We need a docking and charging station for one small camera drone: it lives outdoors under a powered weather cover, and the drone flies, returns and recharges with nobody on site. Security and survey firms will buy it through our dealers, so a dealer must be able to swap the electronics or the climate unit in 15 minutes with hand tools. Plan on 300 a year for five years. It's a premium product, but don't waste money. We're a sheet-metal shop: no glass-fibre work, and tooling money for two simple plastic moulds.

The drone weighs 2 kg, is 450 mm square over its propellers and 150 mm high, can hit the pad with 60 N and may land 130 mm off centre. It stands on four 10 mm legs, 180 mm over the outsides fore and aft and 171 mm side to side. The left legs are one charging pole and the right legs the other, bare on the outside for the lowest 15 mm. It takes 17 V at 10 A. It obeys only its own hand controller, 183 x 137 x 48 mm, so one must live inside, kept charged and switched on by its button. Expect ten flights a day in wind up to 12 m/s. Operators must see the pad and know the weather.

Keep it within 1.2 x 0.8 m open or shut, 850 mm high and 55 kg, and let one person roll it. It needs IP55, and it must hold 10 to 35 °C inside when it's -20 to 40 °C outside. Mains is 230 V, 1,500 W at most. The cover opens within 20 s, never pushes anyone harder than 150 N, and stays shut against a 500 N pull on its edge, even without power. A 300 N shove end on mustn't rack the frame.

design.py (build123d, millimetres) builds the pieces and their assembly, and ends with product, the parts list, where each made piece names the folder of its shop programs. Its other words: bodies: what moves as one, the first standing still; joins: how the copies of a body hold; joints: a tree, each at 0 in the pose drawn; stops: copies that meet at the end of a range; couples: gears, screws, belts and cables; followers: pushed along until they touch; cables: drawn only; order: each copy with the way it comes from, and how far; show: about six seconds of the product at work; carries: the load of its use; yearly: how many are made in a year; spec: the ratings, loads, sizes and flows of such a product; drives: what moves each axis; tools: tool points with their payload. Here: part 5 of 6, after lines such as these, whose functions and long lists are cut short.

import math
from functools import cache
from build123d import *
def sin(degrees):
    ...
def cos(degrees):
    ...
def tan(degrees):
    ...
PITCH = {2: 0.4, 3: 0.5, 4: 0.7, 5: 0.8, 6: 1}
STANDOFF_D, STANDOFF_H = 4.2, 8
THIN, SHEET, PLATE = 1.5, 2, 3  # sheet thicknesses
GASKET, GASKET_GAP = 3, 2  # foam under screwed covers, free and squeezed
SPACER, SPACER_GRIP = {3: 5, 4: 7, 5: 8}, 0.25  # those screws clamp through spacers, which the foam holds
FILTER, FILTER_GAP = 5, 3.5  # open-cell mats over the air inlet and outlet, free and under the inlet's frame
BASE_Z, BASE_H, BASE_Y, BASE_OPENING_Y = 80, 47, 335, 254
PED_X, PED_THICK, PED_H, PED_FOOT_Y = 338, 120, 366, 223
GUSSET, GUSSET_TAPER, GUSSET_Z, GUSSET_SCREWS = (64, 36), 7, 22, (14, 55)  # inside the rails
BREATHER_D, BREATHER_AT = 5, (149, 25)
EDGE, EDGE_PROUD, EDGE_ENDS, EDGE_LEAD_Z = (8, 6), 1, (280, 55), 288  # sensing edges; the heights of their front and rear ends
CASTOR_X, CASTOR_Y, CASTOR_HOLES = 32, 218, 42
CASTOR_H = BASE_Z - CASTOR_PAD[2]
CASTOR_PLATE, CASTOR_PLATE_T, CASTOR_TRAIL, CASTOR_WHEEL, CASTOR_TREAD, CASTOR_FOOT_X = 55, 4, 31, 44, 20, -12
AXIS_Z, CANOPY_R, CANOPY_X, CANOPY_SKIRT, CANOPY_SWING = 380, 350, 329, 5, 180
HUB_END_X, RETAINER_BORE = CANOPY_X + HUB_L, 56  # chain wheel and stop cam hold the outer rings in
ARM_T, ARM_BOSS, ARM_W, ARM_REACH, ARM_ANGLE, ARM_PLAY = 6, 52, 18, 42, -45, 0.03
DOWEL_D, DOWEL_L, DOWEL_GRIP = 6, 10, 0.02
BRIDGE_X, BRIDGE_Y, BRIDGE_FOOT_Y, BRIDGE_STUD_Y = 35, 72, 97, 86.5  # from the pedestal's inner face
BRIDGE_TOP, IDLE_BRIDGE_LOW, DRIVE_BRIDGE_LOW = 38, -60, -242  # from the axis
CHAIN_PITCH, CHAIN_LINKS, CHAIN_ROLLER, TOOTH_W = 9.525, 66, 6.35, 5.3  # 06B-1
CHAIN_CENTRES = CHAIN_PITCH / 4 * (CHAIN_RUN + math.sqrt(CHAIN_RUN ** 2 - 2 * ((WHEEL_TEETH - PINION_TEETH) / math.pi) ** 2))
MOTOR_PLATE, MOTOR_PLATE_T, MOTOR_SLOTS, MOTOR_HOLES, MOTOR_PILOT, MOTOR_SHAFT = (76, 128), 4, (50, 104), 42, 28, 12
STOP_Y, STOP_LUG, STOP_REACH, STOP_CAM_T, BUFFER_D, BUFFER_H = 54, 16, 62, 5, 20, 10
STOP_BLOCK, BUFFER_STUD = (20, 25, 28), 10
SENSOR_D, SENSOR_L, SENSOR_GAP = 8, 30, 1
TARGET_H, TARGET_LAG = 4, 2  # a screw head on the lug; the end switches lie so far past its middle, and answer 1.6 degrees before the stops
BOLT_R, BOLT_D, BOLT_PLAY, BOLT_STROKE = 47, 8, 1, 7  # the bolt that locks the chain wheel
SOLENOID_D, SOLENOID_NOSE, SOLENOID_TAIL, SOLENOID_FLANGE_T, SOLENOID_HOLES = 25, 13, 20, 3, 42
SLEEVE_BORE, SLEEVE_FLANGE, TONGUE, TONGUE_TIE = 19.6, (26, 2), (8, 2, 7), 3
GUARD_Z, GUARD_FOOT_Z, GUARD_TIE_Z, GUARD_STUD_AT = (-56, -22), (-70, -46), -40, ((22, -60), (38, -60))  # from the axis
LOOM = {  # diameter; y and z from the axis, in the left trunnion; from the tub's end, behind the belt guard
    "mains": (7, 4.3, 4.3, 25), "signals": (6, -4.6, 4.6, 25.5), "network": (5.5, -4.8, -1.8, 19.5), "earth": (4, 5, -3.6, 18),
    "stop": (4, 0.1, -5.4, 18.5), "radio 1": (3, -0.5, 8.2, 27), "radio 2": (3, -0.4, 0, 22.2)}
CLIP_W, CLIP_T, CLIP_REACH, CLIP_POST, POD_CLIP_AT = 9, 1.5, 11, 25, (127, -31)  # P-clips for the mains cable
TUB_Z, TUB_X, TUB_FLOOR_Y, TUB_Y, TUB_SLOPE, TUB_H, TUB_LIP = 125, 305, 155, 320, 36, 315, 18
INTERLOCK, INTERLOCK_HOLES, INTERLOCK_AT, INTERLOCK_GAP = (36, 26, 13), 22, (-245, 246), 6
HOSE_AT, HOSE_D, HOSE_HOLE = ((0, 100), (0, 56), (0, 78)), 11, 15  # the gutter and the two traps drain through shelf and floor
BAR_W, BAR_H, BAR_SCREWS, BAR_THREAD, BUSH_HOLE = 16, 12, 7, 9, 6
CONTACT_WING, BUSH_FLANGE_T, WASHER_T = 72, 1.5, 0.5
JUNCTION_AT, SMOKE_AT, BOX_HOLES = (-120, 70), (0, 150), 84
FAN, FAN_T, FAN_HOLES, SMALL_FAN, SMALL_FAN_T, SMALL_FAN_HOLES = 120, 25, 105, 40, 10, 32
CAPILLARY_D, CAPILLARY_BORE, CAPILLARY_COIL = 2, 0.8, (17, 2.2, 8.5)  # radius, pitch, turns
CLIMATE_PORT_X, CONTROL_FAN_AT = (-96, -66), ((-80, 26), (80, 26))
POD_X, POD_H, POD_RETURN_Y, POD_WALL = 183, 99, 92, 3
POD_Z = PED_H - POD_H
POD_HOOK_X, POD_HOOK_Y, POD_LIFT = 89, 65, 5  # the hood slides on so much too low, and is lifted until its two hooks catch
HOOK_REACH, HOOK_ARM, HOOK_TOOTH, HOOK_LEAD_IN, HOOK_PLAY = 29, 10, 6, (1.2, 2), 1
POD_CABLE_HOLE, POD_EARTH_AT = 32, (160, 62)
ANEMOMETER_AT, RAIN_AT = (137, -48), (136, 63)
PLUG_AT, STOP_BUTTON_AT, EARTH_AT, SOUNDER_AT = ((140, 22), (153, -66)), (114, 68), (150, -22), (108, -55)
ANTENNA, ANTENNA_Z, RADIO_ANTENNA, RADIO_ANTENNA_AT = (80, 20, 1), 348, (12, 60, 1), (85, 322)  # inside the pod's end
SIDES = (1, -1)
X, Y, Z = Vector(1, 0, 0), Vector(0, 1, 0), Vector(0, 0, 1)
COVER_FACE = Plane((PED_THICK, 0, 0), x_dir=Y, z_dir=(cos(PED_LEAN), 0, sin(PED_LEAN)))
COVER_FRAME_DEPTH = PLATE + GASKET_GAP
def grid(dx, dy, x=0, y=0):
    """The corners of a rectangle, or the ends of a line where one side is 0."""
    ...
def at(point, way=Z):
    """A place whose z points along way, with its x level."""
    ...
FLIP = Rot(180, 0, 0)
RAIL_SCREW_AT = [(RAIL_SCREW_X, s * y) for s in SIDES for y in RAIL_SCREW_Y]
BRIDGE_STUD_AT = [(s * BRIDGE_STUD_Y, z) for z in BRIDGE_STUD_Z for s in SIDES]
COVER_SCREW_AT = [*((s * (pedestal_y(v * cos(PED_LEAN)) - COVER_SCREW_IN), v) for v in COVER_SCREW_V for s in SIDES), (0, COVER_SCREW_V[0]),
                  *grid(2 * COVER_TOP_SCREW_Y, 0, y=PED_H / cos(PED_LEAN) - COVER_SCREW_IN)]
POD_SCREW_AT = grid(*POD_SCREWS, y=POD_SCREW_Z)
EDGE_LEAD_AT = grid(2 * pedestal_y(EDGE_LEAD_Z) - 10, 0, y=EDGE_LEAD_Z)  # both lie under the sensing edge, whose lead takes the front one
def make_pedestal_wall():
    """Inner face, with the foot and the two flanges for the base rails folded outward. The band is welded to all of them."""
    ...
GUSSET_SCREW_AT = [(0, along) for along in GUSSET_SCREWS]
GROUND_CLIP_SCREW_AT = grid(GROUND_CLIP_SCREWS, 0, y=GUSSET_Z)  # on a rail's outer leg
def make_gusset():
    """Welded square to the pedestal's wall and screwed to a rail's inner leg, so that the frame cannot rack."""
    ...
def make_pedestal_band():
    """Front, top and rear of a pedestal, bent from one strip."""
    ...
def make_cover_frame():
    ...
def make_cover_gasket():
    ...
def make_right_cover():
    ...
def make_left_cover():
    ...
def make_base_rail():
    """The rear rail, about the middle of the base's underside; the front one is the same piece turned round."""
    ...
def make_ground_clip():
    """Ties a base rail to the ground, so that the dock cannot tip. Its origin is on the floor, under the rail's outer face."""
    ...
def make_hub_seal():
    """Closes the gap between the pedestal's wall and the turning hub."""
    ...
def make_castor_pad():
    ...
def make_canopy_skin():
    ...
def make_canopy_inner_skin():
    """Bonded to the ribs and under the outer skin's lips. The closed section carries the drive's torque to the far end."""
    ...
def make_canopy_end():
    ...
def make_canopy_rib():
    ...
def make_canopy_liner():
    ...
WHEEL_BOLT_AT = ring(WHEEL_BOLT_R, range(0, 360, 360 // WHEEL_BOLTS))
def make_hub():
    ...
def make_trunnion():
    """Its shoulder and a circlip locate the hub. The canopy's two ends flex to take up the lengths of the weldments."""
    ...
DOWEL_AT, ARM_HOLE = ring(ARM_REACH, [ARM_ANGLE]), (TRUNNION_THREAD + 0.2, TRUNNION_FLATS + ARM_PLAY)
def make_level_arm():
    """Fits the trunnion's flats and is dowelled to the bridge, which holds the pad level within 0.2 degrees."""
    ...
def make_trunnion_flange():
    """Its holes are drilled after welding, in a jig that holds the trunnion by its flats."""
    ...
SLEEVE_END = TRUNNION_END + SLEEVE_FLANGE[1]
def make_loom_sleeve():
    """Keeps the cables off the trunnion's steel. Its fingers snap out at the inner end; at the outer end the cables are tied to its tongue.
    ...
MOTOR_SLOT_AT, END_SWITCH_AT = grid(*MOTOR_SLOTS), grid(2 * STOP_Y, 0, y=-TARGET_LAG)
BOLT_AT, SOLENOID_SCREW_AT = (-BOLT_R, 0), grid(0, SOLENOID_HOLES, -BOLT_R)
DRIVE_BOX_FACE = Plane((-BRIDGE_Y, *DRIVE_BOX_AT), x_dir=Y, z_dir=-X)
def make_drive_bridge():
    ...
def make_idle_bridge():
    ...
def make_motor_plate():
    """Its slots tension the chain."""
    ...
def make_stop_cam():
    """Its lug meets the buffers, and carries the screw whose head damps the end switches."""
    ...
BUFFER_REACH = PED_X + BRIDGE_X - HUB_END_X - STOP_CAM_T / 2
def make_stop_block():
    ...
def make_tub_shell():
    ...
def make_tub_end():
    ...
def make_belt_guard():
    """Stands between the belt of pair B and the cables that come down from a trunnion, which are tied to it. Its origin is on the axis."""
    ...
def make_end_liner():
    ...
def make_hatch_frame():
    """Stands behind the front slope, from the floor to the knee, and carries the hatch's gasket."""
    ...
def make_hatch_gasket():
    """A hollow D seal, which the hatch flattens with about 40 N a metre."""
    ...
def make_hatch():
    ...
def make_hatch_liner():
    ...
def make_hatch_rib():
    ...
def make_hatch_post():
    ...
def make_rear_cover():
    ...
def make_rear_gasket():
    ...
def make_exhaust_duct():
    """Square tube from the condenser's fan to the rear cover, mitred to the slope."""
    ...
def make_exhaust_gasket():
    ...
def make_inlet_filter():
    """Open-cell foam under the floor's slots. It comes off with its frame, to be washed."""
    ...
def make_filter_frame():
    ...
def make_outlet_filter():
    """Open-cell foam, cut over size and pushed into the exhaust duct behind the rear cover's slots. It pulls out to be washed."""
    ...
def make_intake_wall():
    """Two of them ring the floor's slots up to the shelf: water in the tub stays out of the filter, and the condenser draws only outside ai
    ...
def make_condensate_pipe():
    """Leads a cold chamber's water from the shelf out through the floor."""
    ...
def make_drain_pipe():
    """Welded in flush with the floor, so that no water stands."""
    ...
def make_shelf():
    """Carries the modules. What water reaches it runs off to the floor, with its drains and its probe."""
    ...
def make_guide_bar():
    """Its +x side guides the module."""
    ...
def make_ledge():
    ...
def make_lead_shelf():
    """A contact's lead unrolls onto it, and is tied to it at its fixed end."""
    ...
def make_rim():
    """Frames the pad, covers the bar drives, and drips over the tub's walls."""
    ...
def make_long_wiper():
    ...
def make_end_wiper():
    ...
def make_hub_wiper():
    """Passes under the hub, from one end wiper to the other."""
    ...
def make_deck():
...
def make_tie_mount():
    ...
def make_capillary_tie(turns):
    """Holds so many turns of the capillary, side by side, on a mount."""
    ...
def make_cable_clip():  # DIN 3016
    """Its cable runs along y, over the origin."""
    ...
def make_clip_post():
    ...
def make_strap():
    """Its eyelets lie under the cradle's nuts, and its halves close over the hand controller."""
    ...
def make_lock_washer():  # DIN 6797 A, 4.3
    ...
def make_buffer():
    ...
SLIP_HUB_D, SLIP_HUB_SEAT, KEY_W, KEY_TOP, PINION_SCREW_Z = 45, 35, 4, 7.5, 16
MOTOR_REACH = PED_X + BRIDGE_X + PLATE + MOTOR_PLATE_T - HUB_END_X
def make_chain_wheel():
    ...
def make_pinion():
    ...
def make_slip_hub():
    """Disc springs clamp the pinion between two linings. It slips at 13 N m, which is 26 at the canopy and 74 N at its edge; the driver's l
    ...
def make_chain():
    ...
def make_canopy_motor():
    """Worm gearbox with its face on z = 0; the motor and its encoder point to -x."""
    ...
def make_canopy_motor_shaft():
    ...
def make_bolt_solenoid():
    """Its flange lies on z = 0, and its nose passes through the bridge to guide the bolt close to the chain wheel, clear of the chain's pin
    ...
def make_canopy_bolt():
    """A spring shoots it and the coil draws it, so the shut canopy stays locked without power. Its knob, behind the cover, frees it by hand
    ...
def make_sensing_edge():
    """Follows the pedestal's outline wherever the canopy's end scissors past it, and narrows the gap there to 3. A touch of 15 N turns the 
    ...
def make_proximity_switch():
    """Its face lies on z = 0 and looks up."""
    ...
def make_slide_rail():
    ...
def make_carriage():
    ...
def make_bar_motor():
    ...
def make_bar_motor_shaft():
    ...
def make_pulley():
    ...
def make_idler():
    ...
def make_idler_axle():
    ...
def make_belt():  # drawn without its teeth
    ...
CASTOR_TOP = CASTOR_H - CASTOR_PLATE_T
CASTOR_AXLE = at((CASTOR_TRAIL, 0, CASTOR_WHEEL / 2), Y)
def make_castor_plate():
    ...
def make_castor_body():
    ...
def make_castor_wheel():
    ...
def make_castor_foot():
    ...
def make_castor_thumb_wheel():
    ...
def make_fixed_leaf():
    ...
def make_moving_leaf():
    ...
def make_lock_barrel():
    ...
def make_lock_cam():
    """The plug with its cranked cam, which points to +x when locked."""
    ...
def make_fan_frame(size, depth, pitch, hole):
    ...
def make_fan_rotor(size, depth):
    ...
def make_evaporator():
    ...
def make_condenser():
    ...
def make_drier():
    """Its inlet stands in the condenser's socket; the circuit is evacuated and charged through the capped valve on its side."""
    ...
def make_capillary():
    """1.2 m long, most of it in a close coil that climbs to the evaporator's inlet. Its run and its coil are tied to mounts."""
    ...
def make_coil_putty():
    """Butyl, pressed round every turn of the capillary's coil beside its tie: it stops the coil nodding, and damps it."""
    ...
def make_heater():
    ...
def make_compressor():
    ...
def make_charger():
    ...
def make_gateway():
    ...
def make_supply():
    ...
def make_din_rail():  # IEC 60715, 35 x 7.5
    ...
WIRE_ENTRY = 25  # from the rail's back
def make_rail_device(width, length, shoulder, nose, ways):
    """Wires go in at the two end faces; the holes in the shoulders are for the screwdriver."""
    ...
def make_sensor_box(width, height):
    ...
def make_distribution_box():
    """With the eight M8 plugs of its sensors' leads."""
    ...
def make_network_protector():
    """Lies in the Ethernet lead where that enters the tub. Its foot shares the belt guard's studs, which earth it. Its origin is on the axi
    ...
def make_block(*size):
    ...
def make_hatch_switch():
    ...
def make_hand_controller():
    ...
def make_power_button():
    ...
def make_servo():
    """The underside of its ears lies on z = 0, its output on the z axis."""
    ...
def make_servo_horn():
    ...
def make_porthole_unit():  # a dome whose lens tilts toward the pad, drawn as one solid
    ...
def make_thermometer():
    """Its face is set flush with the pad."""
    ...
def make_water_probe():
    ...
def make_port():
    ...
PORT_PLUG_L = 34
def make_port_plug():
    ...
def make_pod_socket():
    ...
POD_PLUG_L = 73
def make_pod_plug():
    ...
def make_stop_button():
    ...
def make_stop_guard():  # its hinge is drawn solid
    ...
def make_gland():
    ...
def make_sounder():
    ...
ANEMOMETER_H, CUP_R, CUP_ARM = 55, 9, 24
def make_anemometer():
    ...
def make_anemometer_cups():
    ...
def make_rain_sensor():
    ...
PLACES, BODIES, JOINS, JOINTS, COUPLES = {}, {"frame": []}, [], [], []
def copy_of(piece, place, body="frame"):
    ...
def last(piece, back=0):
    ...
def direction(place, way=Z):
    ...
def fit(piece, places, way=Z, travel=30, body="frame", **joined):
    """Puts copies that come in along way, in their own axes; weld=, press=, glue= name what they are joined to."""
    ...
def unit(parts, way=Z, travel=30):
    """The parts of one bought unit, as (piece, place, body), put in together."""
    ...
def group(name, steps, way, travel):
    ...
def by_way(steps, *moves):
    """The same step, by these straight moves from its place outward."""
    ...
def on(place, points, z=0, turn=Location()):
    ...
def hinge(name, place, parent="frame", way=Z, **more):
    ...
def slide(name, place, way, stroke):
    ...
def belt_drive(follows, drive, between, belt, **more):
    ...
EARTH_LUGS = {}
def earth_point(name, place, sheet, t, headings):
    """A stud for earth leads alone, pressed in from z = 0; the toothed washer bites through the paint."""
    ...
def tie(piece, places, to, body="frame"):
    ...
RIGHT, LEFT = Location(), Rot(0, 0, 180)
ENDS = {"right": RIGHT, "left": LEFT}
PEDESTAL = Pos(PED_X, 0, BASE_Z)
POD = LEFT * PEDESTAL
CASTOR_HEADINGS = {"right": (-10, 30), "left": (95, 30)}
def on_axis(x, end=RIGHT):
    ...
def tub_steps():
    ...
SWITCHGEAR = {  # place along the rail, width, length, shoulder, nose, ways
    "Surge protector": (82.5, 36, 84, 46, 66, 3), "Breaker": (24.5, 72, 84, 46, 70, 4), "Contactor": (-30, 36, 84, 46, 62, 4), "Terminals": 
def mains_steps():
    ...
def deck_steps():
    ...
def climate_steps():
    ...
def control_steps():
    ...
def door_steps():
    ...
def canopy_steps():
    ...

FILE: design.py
def castor_steps(place, heading, name):
    swung = place * Rot(0, 0, heading)
    swivel = hinge(f"{name} swivel", place)
    wheel, foot = hinge(f"{name} wheel", swung * CASTOR_AXLE, swivel), swung * Pos(CASTOR_FOOT_X, 0)
    steps = fit("Castor pad", place * Pos(0, 0, CASTOR_H), -Z)
    steps += unit([("Castor plate", place, "frame"), ("Castor body", swung, swivel), ("Castor wheel", swung * CASTOR_AXLE, wheel), ("Castor foot", foot, swivel), ("Castor thumb wheel", foot, swivel)], -Z)
    JOINS.append([last("Castor thumb wheel"), last("Castor foot"), "press"])  # in the bought castor the wheel screws the foot up and down
    for x, y in grid(CASTOR_HOLES, CASTOR_HOLES):
        aside = Y * (y / abs(y))
        steps += fit("Castor nut", place * Pos(x, y, CASTOR_TOP) * FLIP, -aside, 20)
        steps.append({"put": [copy_of("Castor bolt", place * Pos(x, y, BASE_Z + SHEET))], "path": [direction(place, way) for way in (Z * 27, aside * 110, Z * 30, X * 140)]})
    return steps


def frame_steps():
    steps = []
    for side, end in ENDS.items():
        place = end * PEDESTAL
        built = fit("Pedestal wall", place)
        wall = last("Pedestal wall")
        built += fit("Bridge stud", on(on_axis(PED_X, end), BRIDGE_STUD_AT), -Z, press=wall)
        built += fit("Base nut", on(place, RAIL_SCREW_AT, BASE_H - THIN - SHEET, FLIP), travel=10, press=wall)
        built += fit("Pedestal band", place, X, 130, weld=wall)
        built += fit("Cover frame", place * COVER_FACE.offset(-COVER_FRAME_DEPTH - PLATE).location, weld=last("Pedestal band"))
        built += fit("Hub seal", on_axis(PED_X + SHEET, end), glue=wall)
        for s in SIDES:
            gusset = place * Plane((0, s * (BASE_OPENING_Y + THIN), GUSSET_Z), x_dir=Z * -s, z_dir=Y * s).location
            built += fit("Gusset", gusset, Y, weld=wall) + fit("Gusset nut", on(gusset, GUSSET_SCREW_AT, SHEET), press=last("Gusset"))
        built += fit("Breather", [place * at((0, y, z), X) for y, z in grid(2 * BREATHER_AT[0], 0, y=BREATHER_AT[1])], -Z, snap=wall)
        inward = -direction(end, X)[0]
        built += fit("Sensing edge", Pos(inward * (EDGE[1] / 2 - PED_X), 0, BASE_Z), X * inward, glue=wall)
        for s, heading in zip(SIDES, CASTOR_HEADINGS[side]):
            built += castor_steps(end * Pos(PED_X + CASTOR_X, s * CASTOR_Y), heading, f"castor {len(PLACES.get('Castor pad', ())) + 1}")
        steps += group(f"{side} pedestal", built, direction(end, X), 80)
    for name, end in zip(("rear rail", "front rail"), ENDS.values()):  # each is set down over its gussets
        built = fit("Base rail", end * Pos(0, 0, BASE_Z))
        built += fit("Ground clip nut", on(end * at((0, BASE_Y - THIN, BASE_Z), -Y), GROUND_CLIP_SCREW_AT), travel=10, press=last("Base rail"))
        bench, *put = group(name, built, Z, BASE_H + 1)
        steps += [bench] + by_way(put, Z * (BASE_H + 1), direction(end, Y * 140))
    steps += fit("Gusset screw", [p for gusset in PLACES["Gusset"] for p in on(gusset, GUSSET_SCREW_AT, -THIN, FLIP)], travel=15)
    return steps + fit("Base screw", [p for end in ENDS.values() for p in on(end * PEDESTAL, RAIL_SCREW_AT, BASE_H)])


MOTOR_Z = AXIS_Z - CHAIN_CENTRES
MOTOR_AT = at((HUB_END_X + MOTOR_REACH, 0, MOTOR_Z), -X)
CHAIN_AT = Plane((HUB_END_X, 0, MOTOR_Z), x_dir=Z, z_dir=X).location
WEB_X = PED_X + BRIDGE_X + PLATE

def drive_steps():
    rotor = hinge("canopy motor", MOTOR_AT)
    ducking = lambda steps, end: [{"put": steps[0]["put"], "path": [direction(end, X * 40.5), [0, 0, -25], direction(end, X * 60)]}]
    steps = ducking(fit("Chain wheel", CHAIN_AT * Pos(CHAIN_CENTRES, 0), body="canopy"), RIGHT) + fit("Wheel screw", on(on_axis(HUB_END_X + TOOTH_W), WHEEL_BOLT_AT), body="canopy")
    cam = on_axis(HUB_END_X, LEFT)
    built = fit("Stop cam", cam, body="canopy") + fit("Target screw", cam * Pos(STOP_Y, 0, STOP_CAM_T), body="canopy")
    steps += group("stop cam", built, -X, 90) + fit("Wheel screw", on(cam, WHEEL_BOLT_AT, STOP_CAM_T), body="canopy")
    built = fit("Idle bridge", on_axis(PED_X + SHEET, LEFT))
    blocks = [LEFT * at((PED_X + BRIDGE_X, s * STOP_Y, AXIS_Z - (STOP_LUG + STOP_BLOCK[1]) / 2 - BUFFER_H), -X) for s in SIDES]
    built += fit("Stop block", blocks, weld="Idle bridge-1") + fit("Buffer", [p * at((0, STOP_BLOCK[1] / 2, BUFFER_REACH), Y) for p in blocks])
    web = on_axis(WEB_X, LEFT)
    built += fit("Proximity switch", on(cam, END_SWITCH_AT, STOP_CAM_T + TARGET_H + SENSOR_GAP, FLIP), -Z) + fit("Switch nut", on(web, END_SWITCH_AT))
    steps += group("idle bridge", built, -X, 90)
    slots = on(at((WEB_X, 0, MOTOR_Z), X), MOTOR_SLOT_AT)
    built = fit("Drive bridge", on_axis(PED_X + SHEET)) + fit("Motor clinch nut", [p * Pos(0, 0, -PLATE) * FLIP for p in slots], press="Drive bridge-1")
    web, box, studs = on_axis(WEB_X), on_axis(PED_X + SHEET) * DRIVE_BOX_FACE.location, grid(BOX_HOLES, 0)
    built += fit("Solenoid nut", on(web, SOLENOID_SCREW_AT, -PLATE, FLIP), press="Drive bridge-1") + fit("Box stud", on(box, studs, -PLATE), -Z, press="Drive bridge-1")
    built += fit("Junction box", box) + fit("Stud nut", on(box, studs, 3))
    steps += group("drive bridge", built, X, 110)
    lock = web * Pos(BOLT_AT)
    steps += unit([("Bolt solenoid", lock, "frame"), ("Canopy bolt", lock, slide("bolt", lock, Z, BOLT_STROKE))], travel=50)
    steps += fit("Solenoid screw", on(web, SOLENOID_SCREW_AT, SOLENOID_FLANGE_T))
    for end, low in ((RIGHT, DRIVE_BRIDGE_LOW), (LEFT, IDLE_BRIDGE_LOW)):
        web = on_axis(WEB_X, end)
        steps += fit("Bridge nut", on(on_axis(PED_X + SHEET + PLATE, end), [p for p in BRIDGE_STUD_AT if p[1] > low]))
        built = fit("Level arm", web) + fit("Dowel", on(web, DOWEL_AT, ARM_T - DOWEL_L), press=last("Level arm"))
        steps += group(f"level arm {len(PLACES['Dowel'])}", built, direction(web), 40) + fit("Trunnion nut", web * Pos(0, 0, ARM_T))
    built = fit("Motor plate", MOTOR_AT) + unit([("Canopy motor", MOTOR_AT, "frame"), ("Canopy motor shaft", MOTOR_AT, rotor)], -Z, 40)
    built += fit("Motor screw", on(MOTOR_AT, grid(MOTOR_HOLES, MOTOR_HOLES), MOTOR_PLATE_T))
    built += unit([("Slip hub", CHAIN_AT, rotor), ("Pinion", CHAIN_AT, rotor)], -Z) + fit("Pinion set screw", CHAIN_AT * at((KEY_TOP + 12, 0, PINION_SCREW_Z), X), body=rotor)
    steps += group("canopy motor", built, X, 100) + fit("Motor plate screw", [p * Pos(0, 0, MOTOR_PLATE_T) for p in slots])
    steps.append({"put": [copy_of("Chain", CHAIN_AT * Pos(0, 0, TOOTH_W / 2))], "in_place": "wound"})  # laid round the sprockets and closed by its link
    belt_drive(rotor, "canopy", ["Pinion-1", "Chain wheel-1"], "Chain-1")
    return steps


def loom_steps():
    """The cables are drawn through the sleeves, and tied at both ends of each trunnion."""
    steps = []
    for k, (end, turn, outer, inner) in enumerate(((RIGHT, -90, "Drive cable tie", "Drive guard tie"), (LEFT, 0, "Loom tie", "Loom guard tie")), 1):
        sleeve = on_axis(TUB_X, end) * Rot(0, 0, turn)
        steps += fit("Loom sleeve", sleeve, travel=110, snap=f"Trunnion-{k}") + tie(outer, [sleeve * Pos(0, 0, SLEEVE_END + TONGUE_TIE)], last("Loom sleeve"))
        steps += tie(inner, [end * Pos(TUB_X, 0, AXIS_Z + GUARD_TIE_Z)], f"Belt guard-{k}")
    return steps


def cover_steps():
    steps = []
    for side, end in ENDS.items():
        face = end * PEDESTAL * COVER_FACE.location
        steps += fit("Cover gasket", face * Pos(0, 0, -COVER_FRAME_DEPTH), glue=f"Cover frame-{1 + (end is LEFT)}")
        steps += fit("Cover spacer", on(face, COVER_SCREW_AT, -COVER_FRAME_DEPTH))
        cover = fit(f"{side.title()} cover", face)
        if end is LEFT:
            cover = group("left cover", cover + fit("Pod clinch nut", on(face, POD_SCREW_AT, -PLATE, FLIP), press="Left cover-1"), direction(face), 30)
        steps += cover + fit("Cover screw", on(face, COVER_SCREW_AT))
    return steps


def pod_steps():
    face = POD * COVER_FACE.location
    back, floor, roof = face * Pos(0, 0, GASKET_GAP), POD * Pos(0, 0, POD_FLOOR_Z), POD * Pos(0, 0, PED_H)
    studs = grid(BOX_HOLES, 0, y=POD_BOX_V)
    built = fit("Pod chassis", POD) + fit("Deck stud", on(back, studs), -Z, press="Pod chassis-1") + fit("Pod nut", on(floor, POD_HOOD_SCREW_AT, SHEET), press="Pod chassis-1")
    built += fit("Junction box", back * Pos(0, POD_BOX_V, SHEET)) + fit("Stud nut", on(back, studs, SHEET + 3))
    built += earth_point("pod", floor * Pos(POD_EARTH_AT), "Pod chassis-1", SHEET, (180, -90, 0))
    post = floor * Pos(POD_CLIP_STUD_AT)
    built += fit("Clip stud", post, -Z, press="Pod chassis-1") + fit("Clip post", post * Pos(0, 0, SHEET))
    built += fit("Cable clip", floor * Location((*POD_CLIP_AT, SHEET + CLIP_POST), POD_CLIP_HEADING)) + fit("Panel screw", post * Pos(0, 0, SHEET + CLIP_POST + CLIP_T))
    steps = fit("Pod gasket", face, glue="Left cover-1") + fit("Pod spacer", on(face, POD_SCREW_AT))
    steps += group("pod chassis", built, direction(face), 30) + fit("Pod screw", on(back, POD_SCREW_AT, SHEET))
    below = lambda point, z=0: floor * Pos(*point, z) * FLIP
    steps += fit("Pod socket", [below(p) for p in PLUG_AT]) + fit("Socket nut", on(floor, PLUG_AT, SHEET), travel=12)
    steps += unit([("Stop guard", below(STOP_BUTTON_AT), "frame"), ("Stop button", below(STOP_BUTTON_AT, -1), "frame")], travel=35) + fit("Button nut", on(floor, [STOP_BUTTON_AT], SHEET), travel=32)
    steps += fit("Gland", below(EARTH_AT)) + fit("Sounder", below(SOUNDER_AT)) + fit("Gland nut", on(floor, [EARTH_AT, SOUNDER_AT], SHEET), travel=12)
    mast = roof * Pos(ANEMOMETER_AT)
    inside = POD * at((POD_X - POD_WALL, 0, 0), -X)
    built = fit("Pod hood", POD) + fit("Pod end", POD * at((POD_X - POD_WALL, 0, POD_Z), X), glue="Pod hood-1")
    built += fit("Pod hook", on(POD, grid(0, 2 * POD_HOOK_Y, POD_HOOK_X), POD_CEILING_Z, Rot(90, 0, 0)), -Y, glue="Pod hood-1")
    built += fit("Pod seal", inside * Pos(0, POD_FLOOR_Z + 0.1), glue="Pod end-1") + fit("Antenna", inside * Pos(0, ANTENNA_Z), glue="Pod end-1")
    built += fit("Radio antenna", on(inside, grid(2 * RADIO_ANTENNA_AT[0], 0, y=RADIO_ANTENNA_AT[1])), glue="Pod end-1")
    built += unit([("Anemometer", mast, "frame"), ("Anemometer cups", mast * Pos(0, 0, ANEMOMETER_H) * Rot(0, 0, 5), hinge("wind", mast, holds_by="load"))])
    built += fit("Gland nut", mast * Pos(0, 0, -POD_WALL) * FLIP) + fit("Rain sensor", roof * Pos(RAIN_AT)) + fit("Porthole nut", roof * Pos(*RAIN_AT, -POD_WALL) * FLIP)
    bench, *put = group("pod hood", built, -X, 130)
    off_the_ramps = Vector(-HOOK_LEAD_IN[0], 0, -HOOK_LEAD_IN[1] - HOOK_PLAY / 2)
    steps += [bench] + by_way(put, -Z * SHEET, off_the_ramps, -X * 130) + fit("Hood screw", on(floor, POD_HOOD_SCREW_AT, -POD_WALL, FLIP))
    return steps + fit("Pod plug", [below(p) for p in PLUG_AT])


def ground_steps():
    """On site, once the dock stands level; an M8 bolt then holds each clip to the ground."""
    steps = []
    for end in ENDS.values():
        steps += fit("Ground clip", end * Pos(0, BASE_Y, 0), Y, 60)
        steps += fit("Ground clip screw", on(end * at((0, BASE_Y + PLATE, BASE_Z), Y), GROUND_CLIP_SCREW_AT))
    return steps


ORDER = [*tub_steps(), *mains_steps(), *deck_steps(), *climate_steps(), *control_steps(), *door_steps(), *canopy_steps(), *frame_steps(), *drive_steps(), *loom_steps(), *cover_steps(), *pod_steps(), *ground_steps()]


def copies(shape, piece):
    return [place * shape for place in PLACES[piece]]


if __name__ == "__main__":
    assembly = Compound(children=[
        *copies(make_pedestal_wall(), "Pedestal wall"),  # Pedestal wall
        *copies(make_pedestal_band(), "Pedestal band"),  # Pedestal band
        *copies(make_cover_frame(), "Cover frame"),  # Cover frame
        *copies(make_base_rail(), "Base rail"),  # Base rail
        *copies(make_gusset(), "Gusset"),  # Gusset
        *copies(make_ground_clip(), "Ground clip"),  # Ground clip
        *copies(make_right_cover(), "Right cover"),  # Right cover
        *copies(make_left_cover(), "Left cover"),  # Left cover
        *copies(make_castor_pad(), "Castor pad"),  # Castor pad
        *copies(make_canopy_skin(), "Canopy skin"),  # Canopy skin
        *copies(make_canopy_end(), "Canopy end"),  # Canopy end
        *copies(make_canopy_rib(), "Canopy rib"),  # Canopy rib
        *copies(make_pod_hood(), "Pod hood"),  # Pod hood
        *copies(make_pod_end(), "Pod end"),  # Pod end
        *copies(make_pod_hook(), "Pod hook"),  # Pod hook
        *copies(make_pod_chassis(), "Pod chassis"),  # Pod chassis
        *copies(make_rim(), "Rim"),  # Rim
        *copies(make_canopy_inner_skin(), "Canopy inner skin"),  # Canopy inner skin
        *copies(make_tub_shell(), "Tub shell"),  # Tub shell
        *copies(make_tub_end(), "Tub end"),  # Tub end
        *copies(make_hatch_frame(), "Hatch frame"),  # Hatch frame
        *copies(make_hatch(), "Hatch"),  # Hatch
        *copies(make_rear_cover(), "Rear cover"),  # Rear cover
        *copies(make_shelf(), "Shelf"),  # Shelf
        *copies(make_intake_wall(), "Intake wall"),  # Intake wall
        *copies(make_condensate_pipe(), "Condensate pipe"),  # Condensate pipe
        *copies(make_drain_pipe(), "Drain pipe"),  # Drain pipe
        *copies(make_filter_frame(), "Filter frame"),  # Filter frame
        *copies(make_ledge(), "Ledge"),  # Ledge
        *copies(make_lead_shelf(), "Lead shelf"),  # Lead shelf
        *copies(make_belt_guard(), "Belt guard"),  # Belt guard
        *copies(make_guide_bar(), "Guide bar"),  # Guide bar
        *copies(make_exhaust_duct(), "Exhaust duct"),  # Exhaust duct
        *copies(make_trunnion(), "Trunnion"),  # Trunnion
        *copies(make_level_arm(), "Level arm"),  # Level arm
        *copies(make_trunnion_flange(), "Trunnion flange"),  # Trunnion flange
        *copies(make_drive_bridge(), "Drive bridge"),  # Drive bridge
        *copies(make_idle_bridge(), "Idle bridge"),  # Idle bridge
        *copies(make_motor_plate(), "Motor plate"),  # Motor plate
        *copies(make_stop_cam(), "Stop cam"),  # Stop cam
        *copies(make_stop_block(), "Stop block"),  # Stop block
        *copies(make_cross_shaft(), "Cross shaft"),  # Cross shaft
        *copies(make_hub(), "Hub"),  # Hub
        *copies(make_deck(), "Deck"),  # Deck
        *copies(make_gutter(), "Gutter"),  # Gutter
        *copies(make_outlet_gutter(), "Outlet gutter"),  # Outlet gutter
        *copies(make_spout(), "Spout"),  # Spout
        *copies(make_kerb(), "Kerb"),  # Kerb
        *copies(make_duct_mouth(), "Duct mouth"),  # Duct mouth
        *copies(make_charging_bar(), "Charging bar"),  # Charging bar
        *copies(make_centring_bar(), "Centring bar"),  # Centring bar
        *copies(make_hatch_rib(), "Hatch rib"),  # Hatch rib
        *copies(make_hatch_post(), "Hatch post"),  # Hatch post
        *copies(make_short_carriage_plate(), "Short carriage plate"),  # Short carriage plate
        *copies(make_long_carriage_plate(), "Long carriage plate"),  # Long carriage plate
        *copies(make_climate_tray(), "Climate tray"),  # Climate tray
        *copies(make_climate_lid(), "Climate lid"),  # Climate lid
        *copies(make_divider(), "Divider"),  # Divider
        *copies(make_discharge_pipe(), "Discharge pipe"),  # Discharge pipe
        *copies(make_suction_pipe(), "Suction pipe"),  # Suction pipe
        *copies(make_control_tray(), "Control tray"),  # Control tray
        *copies(make_control_lid(), "Control lid"),  # Control lid
        *copies(make_board_deck(), "Board deck"),  # Board deck
        *copies(make_mains_plate(), "Mains plate"),  # Mains plate
        *copies(make_rail_bracket(), "Rail bracket"),  # Rail bracket
        *copies(make_mains_roof(), "Mains roof"),  # Mains roof
        *copies(make_servo_bracket(), "Servo bracket"),  # Servo bracket
        *copies(make_baffle(), "Baffle"),  # Baffle
        *copies(make_hub_seal(), "Hub seal"),  # Hub seal
        *copies(make_long_wiper(), "Long wiper"),  # Long wiper
        *copies(make_end_wiper(), "End wiper"),  # End wiper
        *copies(make_canopy_liner(), "Canopy liner"),  # Canopy liner
        *copies(make_end_liner(), "End liner"),  # End liner
        *copies(make_hatch_liner(), "Hatch liner"),  # Hatch liner
        *copies(make_cover_gasket(), "Cover gasket"),  # Cover gasket
        *copies(make_rear_gasket(), "Rear gasket"),  # Rear gasket
        *copies(make_pod_gasket(), "Pod gasket"),  # Pod gasket
        *copies(make_pod_seal(), "Pod seal"),  # Pod seal
        *copies(make_inlet_filter(), "Inlet filter"),  # Inlet filter
        *copies(make_outlet_filter(), "Outlet filter"),  # Outlet filter
        *copies(make_exhaust_gasket(), "Exhaust gasket"),  # Exhaust gasket
        *copies(make_duct_gasket(), "Duct gasket"),  # Duct gasket
        *copies(make_lid_gasket(), "Lid gasket"),  # Lid gasket
        *copies(make_fan_collar(), "Fan collar"),  # Fan collar
        *copies(make_hub_wiper(), "Hub wiper"),  # Hub wiper
        *copies(make_belt_clamp(), "Belt clamp"),  # Belt clamp
        *copies(make_loom_sleeve(), "Loom sleeve"),  # Loom sleeve
        *copies(make_air_duct(), "Air duct"),  # Air duct
        *copies(make_cradle(), "Cradle"),  # Cradle
        *copies(make_insulator(), "Insulator"),  # Insulator
        *copies(make_contact(), "Contact"),  # Contact
        *copies(make_canopy_board(), "Canopy board"),  # Canopy board
        *copies(make_bars_board(), "Bars board"),  # Bars board
        *copies(make_charge_board(), "Charge board"),  # Charge board
        *copies(make_climate_board(), "Climate board"),  # Climate board
        *copies(make_handset_board(), "Handset board"),  # Handset board
        *copies(make_button_screw(3, 8), "Bar motor screw"),  # Bar motor screw
        *copies(make_button_screw(3, 6), "Carriage screw"),  # Carriage screw
        *copies(make_button_screw(3, 6), "Board screw"),  # Board screw
        *copies(make_button_screw(3, 6), "Board deck screw"),  # Board deck screw
        *copies(make_button_screw(3, 5), "Hinge screw"),  # Hinge screw
        *copies(make_button_screw(3, 10), "Bar screw"),  # Bar screw
        *copies(make_button_screw(3, 16), "Small fan screw"),  # Small fan screw
        *copies(make_button_screw(4, 5), "Supply screw"),  # Supply screw
        *copies(make_button_screw(4, 8), "Panel screw"),  # Panel screw
        *copies(make_button_screw(4, 8), "Base screw"),  # Base screw
        *copies(make_button_screw(4, 8), "Hood screw"),  # Hood screw
        *copies(make_button_screw(4, 10), "Module screw"),  # Module screw
        *copies(make_button_screw(4, 10), "Handle screw"),  # Handle screw
        *copies(make_button_screw(4, 10), "Rear screw"),  # Rear screw
        *copies(make_button_screw(4, 10), "Filter screw"),  # Filter screw
        *copies(make_button_screw(4, 10), "Solenoid screw"),  # Solenoid screw
        *copies(make_button_screw(4, 30), "Fan screw"),  # Fan screw
        *copies(make_button_screw(5, 8), "Gusset screw"),  # Gusset screw
        *copies(make_button_screw(5, 8), "Ground clip screw"),  # Ground clip screw
        *copies(make_button_screw(5, 10), "Deck screw"),  # Deck screw
        *copies(make_button_screw(5, 10), "Pod screw"),  # Pod screw
        *copies(make_button_screw(5, 12), "Motor screw"),  # Motor screw
        *copies(make_button_screw(5, 12), "Wheel screw"),  # Wheel screw
        *copies(make_button_screw(5, 25), "Idler screw"),  # Idler screw
        *copies(make_button_screw(6, 16), "Trunnion screw"),  # Trunnion screw
        *copies(make_cap_screw(2, 6), "Servo screw"),  # Servo screw
        *copies(make_cap_screw(4, 6), "Target screw"),  # Target screw
        *copies(make_cap_screw(3, 10), "Rail screw"),  # Rail screw
        *copies(make_cap_screw(3, 14), "Stop screw"),  # Stop screw
        *copies(make_cap_screw(6, 12), "Motor plate screw"),  # Motor plate screw
        *copies(make_countersunk_screw(3, 8), "Cover screw"),  # Cover screw
        *copies(make_countersunk_screw(5, 12), "Hub screw"),  # Hub screw
        *copies(make_set_screw(3, 6), "Pulley set screw"),  # Pulley set screw
        *copies(make_set_screw(5, 12), "Pinion set screw"),  # Pinion set screw
        *copies(make_tapping_screw(9.5), "Clamp screw"),  # Clamp screw
        *copies(make_tapping_screw(6.5), "Lid screw"),  # Lid screw
        *copies(make_hexagon_bolt(6, 25), "Castor bolt"),  # Castor bolt
        *copies(make_nylon_insert_nut(3), "Stud nut"),  # Stud nut
        *copies(make_nut(3), "Contact nut"),  # Contact nut
        *copies(make_nut(4), "Mains nut"),  # Mains nut
        *copies(make_nut(4), "Earth nut"),  # Earth nut
        *copies(make_nylon_insert_nut(4), "Climate nut"),  # Climate nut
        *copies(make_nylon_insert_nut(4), "Clip nut"),  # Clip nut
        *copies(make_nylon_insert_nut(5), "Idler nut"),  # Idler nut
        *copies(make_nylon_insert_nut(6), "Castor nut"),  # Castor nut
        *copies(make_nylon_insert_nut(6), "Bridge nut"),  # Bridge nut
        *copies(make_nut(8, 13, 4), "Switch nut"),  # Switch nut
        *copies(make_sleeve(3.2, 7, WASHER_T), "Contact washer"),  # Contact washer
        *copies(make_sleeve(3.2, 7, WASHER_T), "Spring washer"),  # Spring washer
        *copies(make_dowel(), "Dowel"),  # Dowel
        *copies(make_clinch_nut(3), "Hinge nut"),  # Hinge nut
        *copies(make_clinch_nut(3), "Rail clinch nut"),  # Rail clinch nut
        *copies(make_clinch_nut(3), "Module nut"),  # Module nut
        *copies(make_clinch_nut(4), "Tub nut"),  # Tub nut
        *copies(make_clinch_nut(4), "Base nut"),  # Base nut
        *copies(make_clinch_nut(4), "Pod nut"),  # Pod nut
        *copies(make_clinch_nut(4), "Roof nut"),  # Roof nut
        *copies(make_clinch_nut(4), "Handle nut"),  # Handle nut
        *copies(make_clinch_nut(4), "Solenoid nut"),  # Solenoid nut
        *copies(make_clinch_nut(5), "Ledge nut"),  # Ledge nut
        *copies(make_clinch_nut(5), "Gusset nut"),  # Gusset nut
        *copies(make_clinch_nut(5), "Ground clip nut"),  # Ground clip nut
        *copies(make_clinch_nut(5), "Hub clinch nut"),  # Hub clinch nut
        *copies(make_clinch_nut(5), "Pod clinch nut"),  # Pod clinch nut
        *copies(make_clinch_nut(6), "Trunnion clinch nut"),  # Trunnion clinch nut
        *copies(make_clinch_nut(6), "Probe nut"),  # Probe nut
        *copies(make_clinch_nut(6), "Motor clinch nut"),  # Motor clinch nut
        *copies(make_stud(3, 10), "Deck stud"),  # Deck stud
        *copies(make_stud(3, 10), "Box stud"),  # Box stud
        *copies(make_stud(4, 8), "Mains stud"),  # Mains stud
        *copies(make_stud(4, 10), "Coil stud"),  # Coil stud
        *copies(make_stud(4, 10), "Earth stud"),  # Earth stud
        *copies(make_stud(4, 12), "Clip stud"),  # Clip stud
        *copies(make_stud(4, 15), "Compressor stud"),  # Compressor stud
        *copies(make_stud(6, 15), "Bridge stud"),  # Bridge stud
        *copies(make_sleeve(3, STANDOFF_D, STANDOFF_H), "Standoff"),  # Standoff
        *copies(make_weld_stud(), "Contact stud"),  # Contact stud
        *copies(make_nut(12, 15, 2.5), "Thermometer nut"),  # Thermometer nut
        *copies(make_nut(12, 15, 2.8), "Gland nut"),  # Gland nut
        *copies(make_nut(16, 19, 2.5), "Port nut"),  # Port nut
        *copies(make_nut(19, 22, 2.5), "Lock nut"),  # Lock nut
        *copies(make_nut(20, 24, 3), "Porthole nut"),  # Porthole nut
        *copies(make_nut(22, 26, 2.5), "Button nut"),  # Button nut
        *copies(make_nut(24, 29, 3), "Socket nut"),  # Socket nut
        *copies(make_shaft_nut(), "Trunnion nut"),  # Trunnion nut
        *copies(make_circlip(), "Circlip"),  # Circlip
        *copies(make_lip_seal(), "Lip seal"),  # Lip seal
        *copies(make_hub_bearing_outer(), "Hub bearing outer"),  # Hub bearing outer
        *copies(make_hub_bearing_inner(), "Hub bearing inner"),  # Hub bearing inner
        *copies(make_shaft_bearing_outer(), "Shaft bearing outer"),  # Shaft bearing outer
        *copies(make_shaft_bearing_inner(), "Shaft bearing inner"),  # Shaft bearing inner
        *copies(make_sleeve(8.1, 10.4, 1), "Shim"),  # Shim
        *copies(make_sleeve(3.2, SPACER[3], GASKET_GAP), "Cover spacer"),  # Cover spacer
        *copies(make_sleeve(4.3, SPACER[4], GASKET_GAP), "Rear spacer"),  # Rear spacer
        *copies(make_sleeve(5.3, SPACER[5], GASKET_GAP), "Pod spacer"),  # Pod spacer
        *copies(make_sleeve(4.3, SPACER[4], FILTER_GAP), "Filter spacer"),  # Filter spacer
        *copies(make_clip_post(), "Clip post"),  # Clip post
        *copies(make_cable_clip(), "Cable clip"),  # Cable clip
        *copies(make_bar_tie(), "Bar tie"),  # Bar tie
        *copies(make_shelf_tie(), "Shelf tie"),  # Shelf tie
        *copies(make_hose_tie(), "Hose tie"),  # Hose tie
        *copies(make_loom_tie(), "Loom tie"),  # Loom tie
        *copies(make_loom_guard_tie(), "Loom guard tie"),  # Loom guard tie
        *copies(make_drive_cable_tie(), "Drive cable tie"),  # Drive cable tie
        *copies(make_drive_guard_tie(), "Drive guard tie"),  # Drive guard tie
        *copies(make_capillary_tie(1), "Capillary tie"),  # Capillary tie
        *copies(make_capillary_tie(int(CAPILLARY_COIL[2])), "Coil tie"),  # Coil tie
        *copies(make_tie_mount(), "Tie mount"),  # Tie mount
        *copies(make_strap(), "Strap"),  # Strap
        *copies(make_contact_lug(), "Contact lug"),  # Contact lug
        *copies(make_sleeve(3.2, 5.4, 4.5), "Stop sleeve"),  # Stop sleeve
        *copies(make_flanged_sleeve(3.1, BUSH_HOLE - 0.1, BAR_W - 0.2, 9, BUSH_FLANGE_T), "Insulating bush"),  # Insulating bush
        *copies(make_earth_lug(), "Earth lug"),  # Earth lug
        *copies(make_lock_washer(), "Lock washer"),  # Lock washer
        *copies(make_grommet(GROMMET_D, THIN), "Grommet"),  # Grommet
        *copies(make_grommet(HOSE_HOLE, SHEET), "Hose grommet"),  # Hose grommet
        *copies(make_drain(), "Drain"),  # Drain
        *copies(make_breather(), "Breather"),  # Breather
        *copies(make_hose(), "Hose"),  # Hose
        *copies(make_trap_hose(0), "Long trap hose"),  # Long trap hose
        *copies(make_trap_hose(1), "Short trap hose"),  # Short trap hose
        *copies(make_elbow(), "Elbow"),  # Elbow
        *copies(make_hatch_gasket(), "Hatch gasket"),  # Hatch gasket
        *copies(make_handle(), "Handle"),  # Handle
        *copies(make_buffer(), "Buffer"),  # Buffer
        *copies(make_chain_wheel(), "Chain wheel"),  # Chain wheel
        *copies(make_pinion(), "Pinion"),  # Pinion
        *copies(make_slip_hub(), "Slip hub"),  # Slip hub
        *copies(make_chain(), "Chain"),  # Chain
        *copies(make_canopy_motor(), "Canopy motor"),  # Canopy motor
        *copies(make_canopy_motor_shaft(), "Canopy motor shaft"),  # Canopy motor shaft
        *copies(make_bolt_solenoid(), "Bolt solenoid"),  # Bolt solenoid
        *copies(make_canopy_bolt(), "Canopy bolt"),  # Canopy bolt
        *copies(make_sensing_edge(), "Sensing edge"),  # Sensing edge
        *copies(make_proximity_switch(), "Proximity switch"),  # Proximity switch
        *copies(make_slide_rail(), "Slide rail"),  # Slide rail
        *copies(make_carriage(), "Carriage"),  # Carriage

        *copies(make_bar_motor(), "Bar motor"),  # Bar motor
        *copies(make_bar_motor_shaft(), "Bar motor shaft"),  # Bar motor shaft
        *copies(make_pulley(), "Pulley"),  # Pulley
        *copies(make_idler(), "Idler"),  # Idler
        *copies(make_idler_axle(), "Idler axle"),  # Idler axle
        *copies(make_belt(), "Belt"),  # Belt
        *copies(make_castor_plate(), "Castor plate"),  # Castor plate
        *copies(make_castor_body(), "Castor body"),  # Castor body
        *copies(make_castor_wheel(), "Castor wheel"),  # Castor wheel
        *copies(make_castor_foot(), "Castor foot"),  # Castor foot
        *copies(make_castor_thumb_wheel(), "Castor thumb wheel"),  # Castor thumb wheel
        *copies(make_fixed_leaf(), "Fixed leaf"),  # Fixed leaf
        *copies(make_moving_leaf(), "Moving leaf"),  # Moving leaf
        *copies(make_lock_barrel(), "Lock barrel"),  # Lock barrel
        *copies(make_lock_cam(), "Lock cam"),  # Lock cam
        *copies(make_fan_frame(FAN, FAN_T, FAN_HOLES, 4.3), "Fan"),  # Fan
        *copies(make_fan_rotor(FAN, FAN_T), "Fan rotor"),  # Fan rotor
        *copies(make_fan_frame(SMALL_FAN, SMALL_FAN_T, SMALL_FAN_HOLES, 3.4), "Small fan"),  # Small fan
        *copies(make_fan_rotor(SMALL_FAN, SMALL_FAN_T), "Small fan rotor"),  # Small fan rotor
        *copies(make_evaporator(), "Evaporator"),  # Evaporator
        *copies(make_condenser(), "Condenser"),  # Condenser
        *copies(make_drier(), "Drier"),  # Drier
        *copies(make_capillary(), "Capillary"),  # Capillary
        *copies(make_pipe_seal(), "Pipe seal"),  # Pipe seal
        *copies(make_corner_bead(), "Corner bead"),  # Corner bead
        *copies(make_coil_putty(), "Coil putty"),  # Coil putty
        *copies(make_heater(), "Heater"),  # Heater
        *copies(make_compressor(), "Compressor"),  # Compressor
        *copies(make_charger(), "Charger"),  # Charger
        *copies(make_gateway(), "Gateway"),  # Gateway
        *copies(make_supply(), "Supply"),  # Supply
        *copies(make_din_rail(), "Mounting rail"),  # Mounting rail
        *copies(make_rail_device(*SWITCHGEAR["Breaker"][1:]), "Breaker"),  # Breaker
        *copies(make_rail_device(*SWITCHGEAR["Surge protector"][1:]), "Surge protector"),  # Surge protector
        *copies(make_network_protector(), "Network protector"),  # Network protector
        *copies(make_rail_device(*SWITCHGEAR["Contactor"][1:]), "Contactor"),  # Contactor
        *copies(make_rail_device(*SWITCHGEAR["Terminals"][1:]), "Terminals"),  # Terminals
        *copies(make_sensor_box(30, 22), "Junction box"),  # Junction box
        *copies(make_distribution_box(), "Distribution box"),  # Distribution box
        *copies(make_hatch_switch(), "Hatch switch"),  # Hatch switch
        *copies(make_block(*INTERLOCK), "Hatch magnet"),  # Hatch magnet
        *copies(make_sensor_box(50, 26), "Smoke sensor"),  # Smoke sensor
        *copies(make_porthole_unit(), "Camera"),  # Camera
        *copies(make_porthole_unit(), "Fill lamp"),  # Fill lamp
        *copies(make_thermometer(), "Thermometer"),  # Thermometer
        *copies(make_water_probe(), "Water probe"),  # Water probe
        *copies(make_port(), "Port"),  # Port
        *copies(make_port_plug(), "Port plug"),  # Port plug
        *copies(make_hand_controller(), "Hand controller"),  # Hand controller
        *copies(make_power_button(), "Power button"),  # Power button
        *copies(make_servo(), "Servo"),  # Servo
        *copies(make_servo_horn(), "Servo horn"),  # Servo horn
        *copies(make_block(12, 10, 5), "Light sensor"),  # Light sensor
        *copies(make_pod_socket(), "Pod socket"),  # Pod socket
        *copies(make_pod_plug(), "Pod plug"),  # Pod plug
        *copies(make_stop_button(), "Stop button"),  # Stop button
        *copies(make_stop_guard(), "Stop guard"),  # Stop guard
        *copies(make_gland(), "Gland"),  # Gland
        *copies(make_sounder(), "Sounder"),  # Sounder
        *copies(make_block(*ANTENNA), "Antenna"),  # Antenna
        *copies(make_block(*RADIO_ANTENNA), "Radio antenna"),  # Radio antenna
        *copies(make_anemometer(), "Anemometer"),  # Anemometer
        *copies(make_anemometer_cups(), "Anemometer cups"),  # Anemometer cups
        *copies(make_rain_sensor(), "Rain sensor"),  # Rain sensor
    ])


# ---------------------------------------------------------------- product

STAINLESS, SHEET_ALLOY, PROFILE_ALLOY, POD_PLASTIC = "stainless steel 304", "aluminium 5052-H32", "aluminium 6063-T6", "ABS V0"
GREY, WHITE, BLACK = "#39424e paint", "#ecedea paint", "#12141a paint"
HUB_BEARING = "sealed ball bearing 6007-2RS, 35 x 62 x 14"
SHAFT_BEARING = "stainless flanged ball bearing SF688-2RS, 8 x 16 x 5"
CANOPY_MOTOR = "worm gear motor 24 V 50 W, 600:1, 5 rpm, 15 N m, self-locking, Hall encoder, keyed shaft 12"
BAR_MOTOR = "planetary gear motor 36 mm, 24 V 15 W, 100:1, 60 rpm, 1.5 N m at 0.63 A, 0.15 A idle, encoder"
SLIDE = "stainless profile rail miniature 12, 500 long, with two sealed carriages"
SLIP_DRIVE = "friction torque limiter 45 x 33, set to 13 N m, bore 12 with keyway, with its sprocket 06B-1, 19 teeth"
IDLER = "timing idler 3GT, 16 teeth, on stainless ball bearings, bore 5"
CASTOR = "levelling castor, wheel 44, plate 55 x 55, 50 kg"
HINGE = "butt hinge 45 x 22 x 1, stainless"
LOCK = "cam lock 19 x 14, cranked cam 30, with detents"
LARGE_FAN, EXCHANGE_FAN = "high-pressure fan 120 x 25, 24 V 12 W, IP55", "fan 40 x 10, 24 V 1 W"
BUTTON_SERVO = "hobby servo micro 13 g, 5 V, metal gears, 0.18 N m, with a 26 mm horn"
STOP_BUTTON = "latching stop button 22 mm with flip guard, 2 NC, 24 V 5 A"
WIND_SENSOR = "three-cup anemometer, 24 V, RS485"
SOLENOID_BOLT = "solenoid bolt 25 x 33, 24 V 10 W, locked by its spring, hardened pin 8, stroke 7, 6 N net, with position switch and release knob"
HAND_CONTROLLER = "the drone's hand controller 183 x 137 x 48, two SMA aerial sockets, USB data, USB-PD charging"
CABLE_TIE = "cable tie 2.5 x 100, nylon, 80 N"


def made(folder, material, finish, **more):
    return {"folder": folder, "material": material, "finish": finish, **more}


def standard(name, finish="stainless steel"):
    return {"bought": name, "finish": finish}


def hardened(name):
    """A clinch fastener of the grade that is made for stainless sheet."""
    return {**standard(name), "material": "hardened stainless steel A286"}


def bought(name, material, finish, grams, *threads, **more):
    return {"bought": name, "material": material, "finish": finish, "grams": grams, **({"threads": list(threads)} if threads else {}), **more}


def thread(outside, d, pitch, start, end):
    return {"male": outside, "d": d, "pitch": pitch, "from": list(start), "to": list(end)}


def male(d, pitch, start, end):
    return thread(True, d, pitch, (0, 0, start), (0, 0, end))


def female(d, pitch, start, end):
    return thread(False, d, pitch, (0, 0, start), (0, 0, end))


def tapped(d, points, start, end):
    return [thread(False, d, PITCH[d], (x, y, start), (x, y, end)) for x, y in points]


# ---------------------------------------------------------------- cables inside the covers
#
# Rails
#   230 V, 3 A    mains plug -> pod socket 2 -> left trunnion -> surge protector -> breaker (C10, 30 mA, recloses by itself) -> supply; 1.5 mm2
#   earth         mains socket and outside earth lead -> pod's stud -> mains plate's stud (surge protector, supply) -> tub's stud -> rear cover's stud
#   24 V, 25 A    supply -> fused terminals; compressor (8 A) and charger (8 A) run together, and rest while the heater (17 A) is on
#     logic, 4.5 A      terminals -> port 6 -> gateway -> bus cable (24 V and CAN, 3 A), in and out of each board; 0.33 mm2; 3.3 V made on each;
#                       and port 6 -> 2 A fuse on the handset board -> USB-PD converter, 15 V 2 A -> hand controller, which uses 12 W; 0.5 mm2
#     switched, 15 A    contactor -> port 6, 2.5 mm2 -> charger, 1.5 mm2; canopy board and bars board, 1 mm2 each
#     climate, 17 A     terminals -> the air conditioner's power port -> compressor's inverter and heater; 2.5 mm2
#     stop loop, 0.2 A  terminals -> stop button -> hatch switch -> contactor's coil: it cuts both drives and the charger, and the logic stays live
#   0 to 17 V, 10 A     charger -> 15 A fuse and 16 A relay on the charge board -> port 7 -> one contact on each bar of pair A; 1.5 mm2
# Loads and inputs
#   canopy motor and its encoder                 DRV8871 on the canopy board, held to 2 A (26 N m, like the slip hub); the drive's junction box,
#                                                the right trunnion and port 10. The board reads the current, and turns back at 0.6 A (25 N at the edge)
#                                                over the learnt run. Each end switch sets the encoder's count, so a slip is found and made good
#   canopy bolt, 0.4 A, and its switch           canopy board, on the switched rail, by port 10; the motor presses the canopy on its buffer while the bolt is drawn
#   two sensing edges                            canopy board, by ports 2 and 10; a touch turns the canopy back by 10 degrees, and a broken lead bars a run
#   bar motors A and B and their encoders        two DRV8871 on the bars board, held to 0.4 A; ports 3 and 9. Less 0.15 A idle, that gives 100 N a pair
#                                                (90 with cold grease), where pair A needs 42 and the belts bear 120
#   canopy end switches, sounder                 canopy board, by the pod's junction box and port 2; the sounder warns before the canopy moves
#   anemometer, rain sensor, 4G antenna          gateway, by the pod's junction box and port 2 (eight cores and a coax)
#   four bar switches                            bars board, by the distribution box and port 4
#   fill lamp, water probe                       climate board, by the distribution box and port 4
#   thermometer; smoke sensor                    charge board; gateway, by the distribution box and port 4
#   camera                                       gateway's second Ethernet and 24 V, port 5
#   three fans, heater switch, compressor speed  climate board, port 8, which also brings the two coils' thermistors
#   Ethernet                                     pod socket 1 -> left trunnion -> network protector, earthed to the tub -> port 1 -> gateway
#   hand controller                              missions and video by USB to the gateway; radio by two coax through the left trunnion to the pod's antennas
#   its servo (5 V 1 A, on a converter of its own) and light sensor; the control box's two fans    handset board
# The pod's loom is drawn through the trunnion's sleeve from the tub's side, loose ends first, and tied at both ends. The mains cable has a clip
# in the pod and two on the shelf. The loom is parted at the pod's terminals before the left cover comes off.

HOLD, END = None, ...  # in a corner of a run: as at the corner before, as at the run's end
EARTH, RED, NETWORK = "#9fb52c rubber", "#b52a22 rubber", "#1f9c8a rubber"
RISER_Y = -205  # the runs behind the hatch


def spot(piece, k, x=0, y=0, z=0):
    return (PLACES[piece][k - 1] * Pos(x, y, z)).position


def run(d, start, corners, end, body="frame", frame=Location()):
    """Points and directions along straight lengths, joined by bends of three diameters' radius."""
    start, end = [(frame.inverse() * Pos(p)).position if isinstance(p, Vector) else Vector(p) for p in (start, end)]
    path = [start]
    for corner in corners:
        path.append(Vector(*(before if v is HOLD else final if v is END else v for v, before, final in zip(corner, path[-1], end))))
    path = [(frame * Pos(p)).position for p in (*path, end)]
    ways = [(b - a).normalized() for a, b in zip(path, path[1:])]
    points = [(path[0], ways[0])]
    for corner, coming, going in zip(path[1:], ways, ways[1:]):
        reach = 3.1 * d * tan(coming.get_angle(going) / 2)
        points += [(corner - coming * reach, coming), (corner + going * reach, going)]
    return [[body, [round(v, 1) for v in p], [round(v, 3) for v in way]] for p, way in (*points, (path[-1], ways[-1]))]


def cable(d, start, *corners, to, finish="black rubber", frame=Location()):
    return {"d": d, "finish": finish, "through": run(d, start, corners, to, frame=frame)}


def plug(k):
    return spot("Port plug", len(CLIMATE_PORT_X) + k, z=PORT_PLUG_L)


def to_port(z):
    """The last corners of a cable that comes over the control box."""
    return (HOLD, RISER_Y, z), (HOLD, HOLD, END)


def lug(point, k):
    return (EARTH_LUGS[point][k - 1] * Pos(LUG_REACH, 0, LUG_H)).position


def terminal(device, way, row):
    """Ways count from the left; row 1 is the upper end face, -1 the lower."""
    _, width, length, *_, ways = SWITCHGEAR[device]
    return spot(device, 1, width / 2 - (way - 0.5) * width / ways, row * length / 2, WIRE_ENTRY)


def outside_cables():
    mains, network = (spot("Pod plug", k, z=POD_PLUG_L) for k in (2, 1))
    gland, coil_x, coil_z = spot("Gland", 1, z=17), -506, 112
    earth = run(4, gland, [(HOLD, HOLD, 225)], (-484, 0, 166))
    for k in range(8):
        r, angle = 48 - 1.2 * k, -90 * k
        earth.append(["frame", [round(v, 1) for v in (coil_x + r * cos(angle), -4 - 1.2 * k, coil_z + r * sin(angle))], [round(sin(angle)), 0, round(-cos(angle))]])
    return [
        cable(7, mains, (HOLD, HOLD, 255), (-527, HOLD, 173), (-579, HOLD, 117), (-640, HOLD, 70), (-692, HOLD, 3.6), to=(-740, mains.Y, 3.6)),
        cable(5.5, network, (HOLD, HOLD, 255), (-490, HOLD, 214), (-530, HOLD, 184), (-587, HOLD, 111), (-650, HOLD, 56), (-692, HOLD, 2.9), to=(-740, network.Y, 2.9)),
        {"d": 4, "finish": "black rubber", "through": earth}]


def through_trunnion(name, start, x, *corners, to, before=(), finish="black rubber"):
    """A cable of the loom, which turns into its lane at this x, and down behind the belt guard."""
    d, y, z, off = LOOM[name]
    return cable(d, start, *before, (x, y, AXIS_Z + z), (off - TUB_X, HOLD, HOLD), *corners, to=to, finish=finish)


def edge_lead(side):
    return Vector(side * PED_X, -EDGE_LEAD_AT[0][0], BASE_Z + EDGE_LEAD_Z)
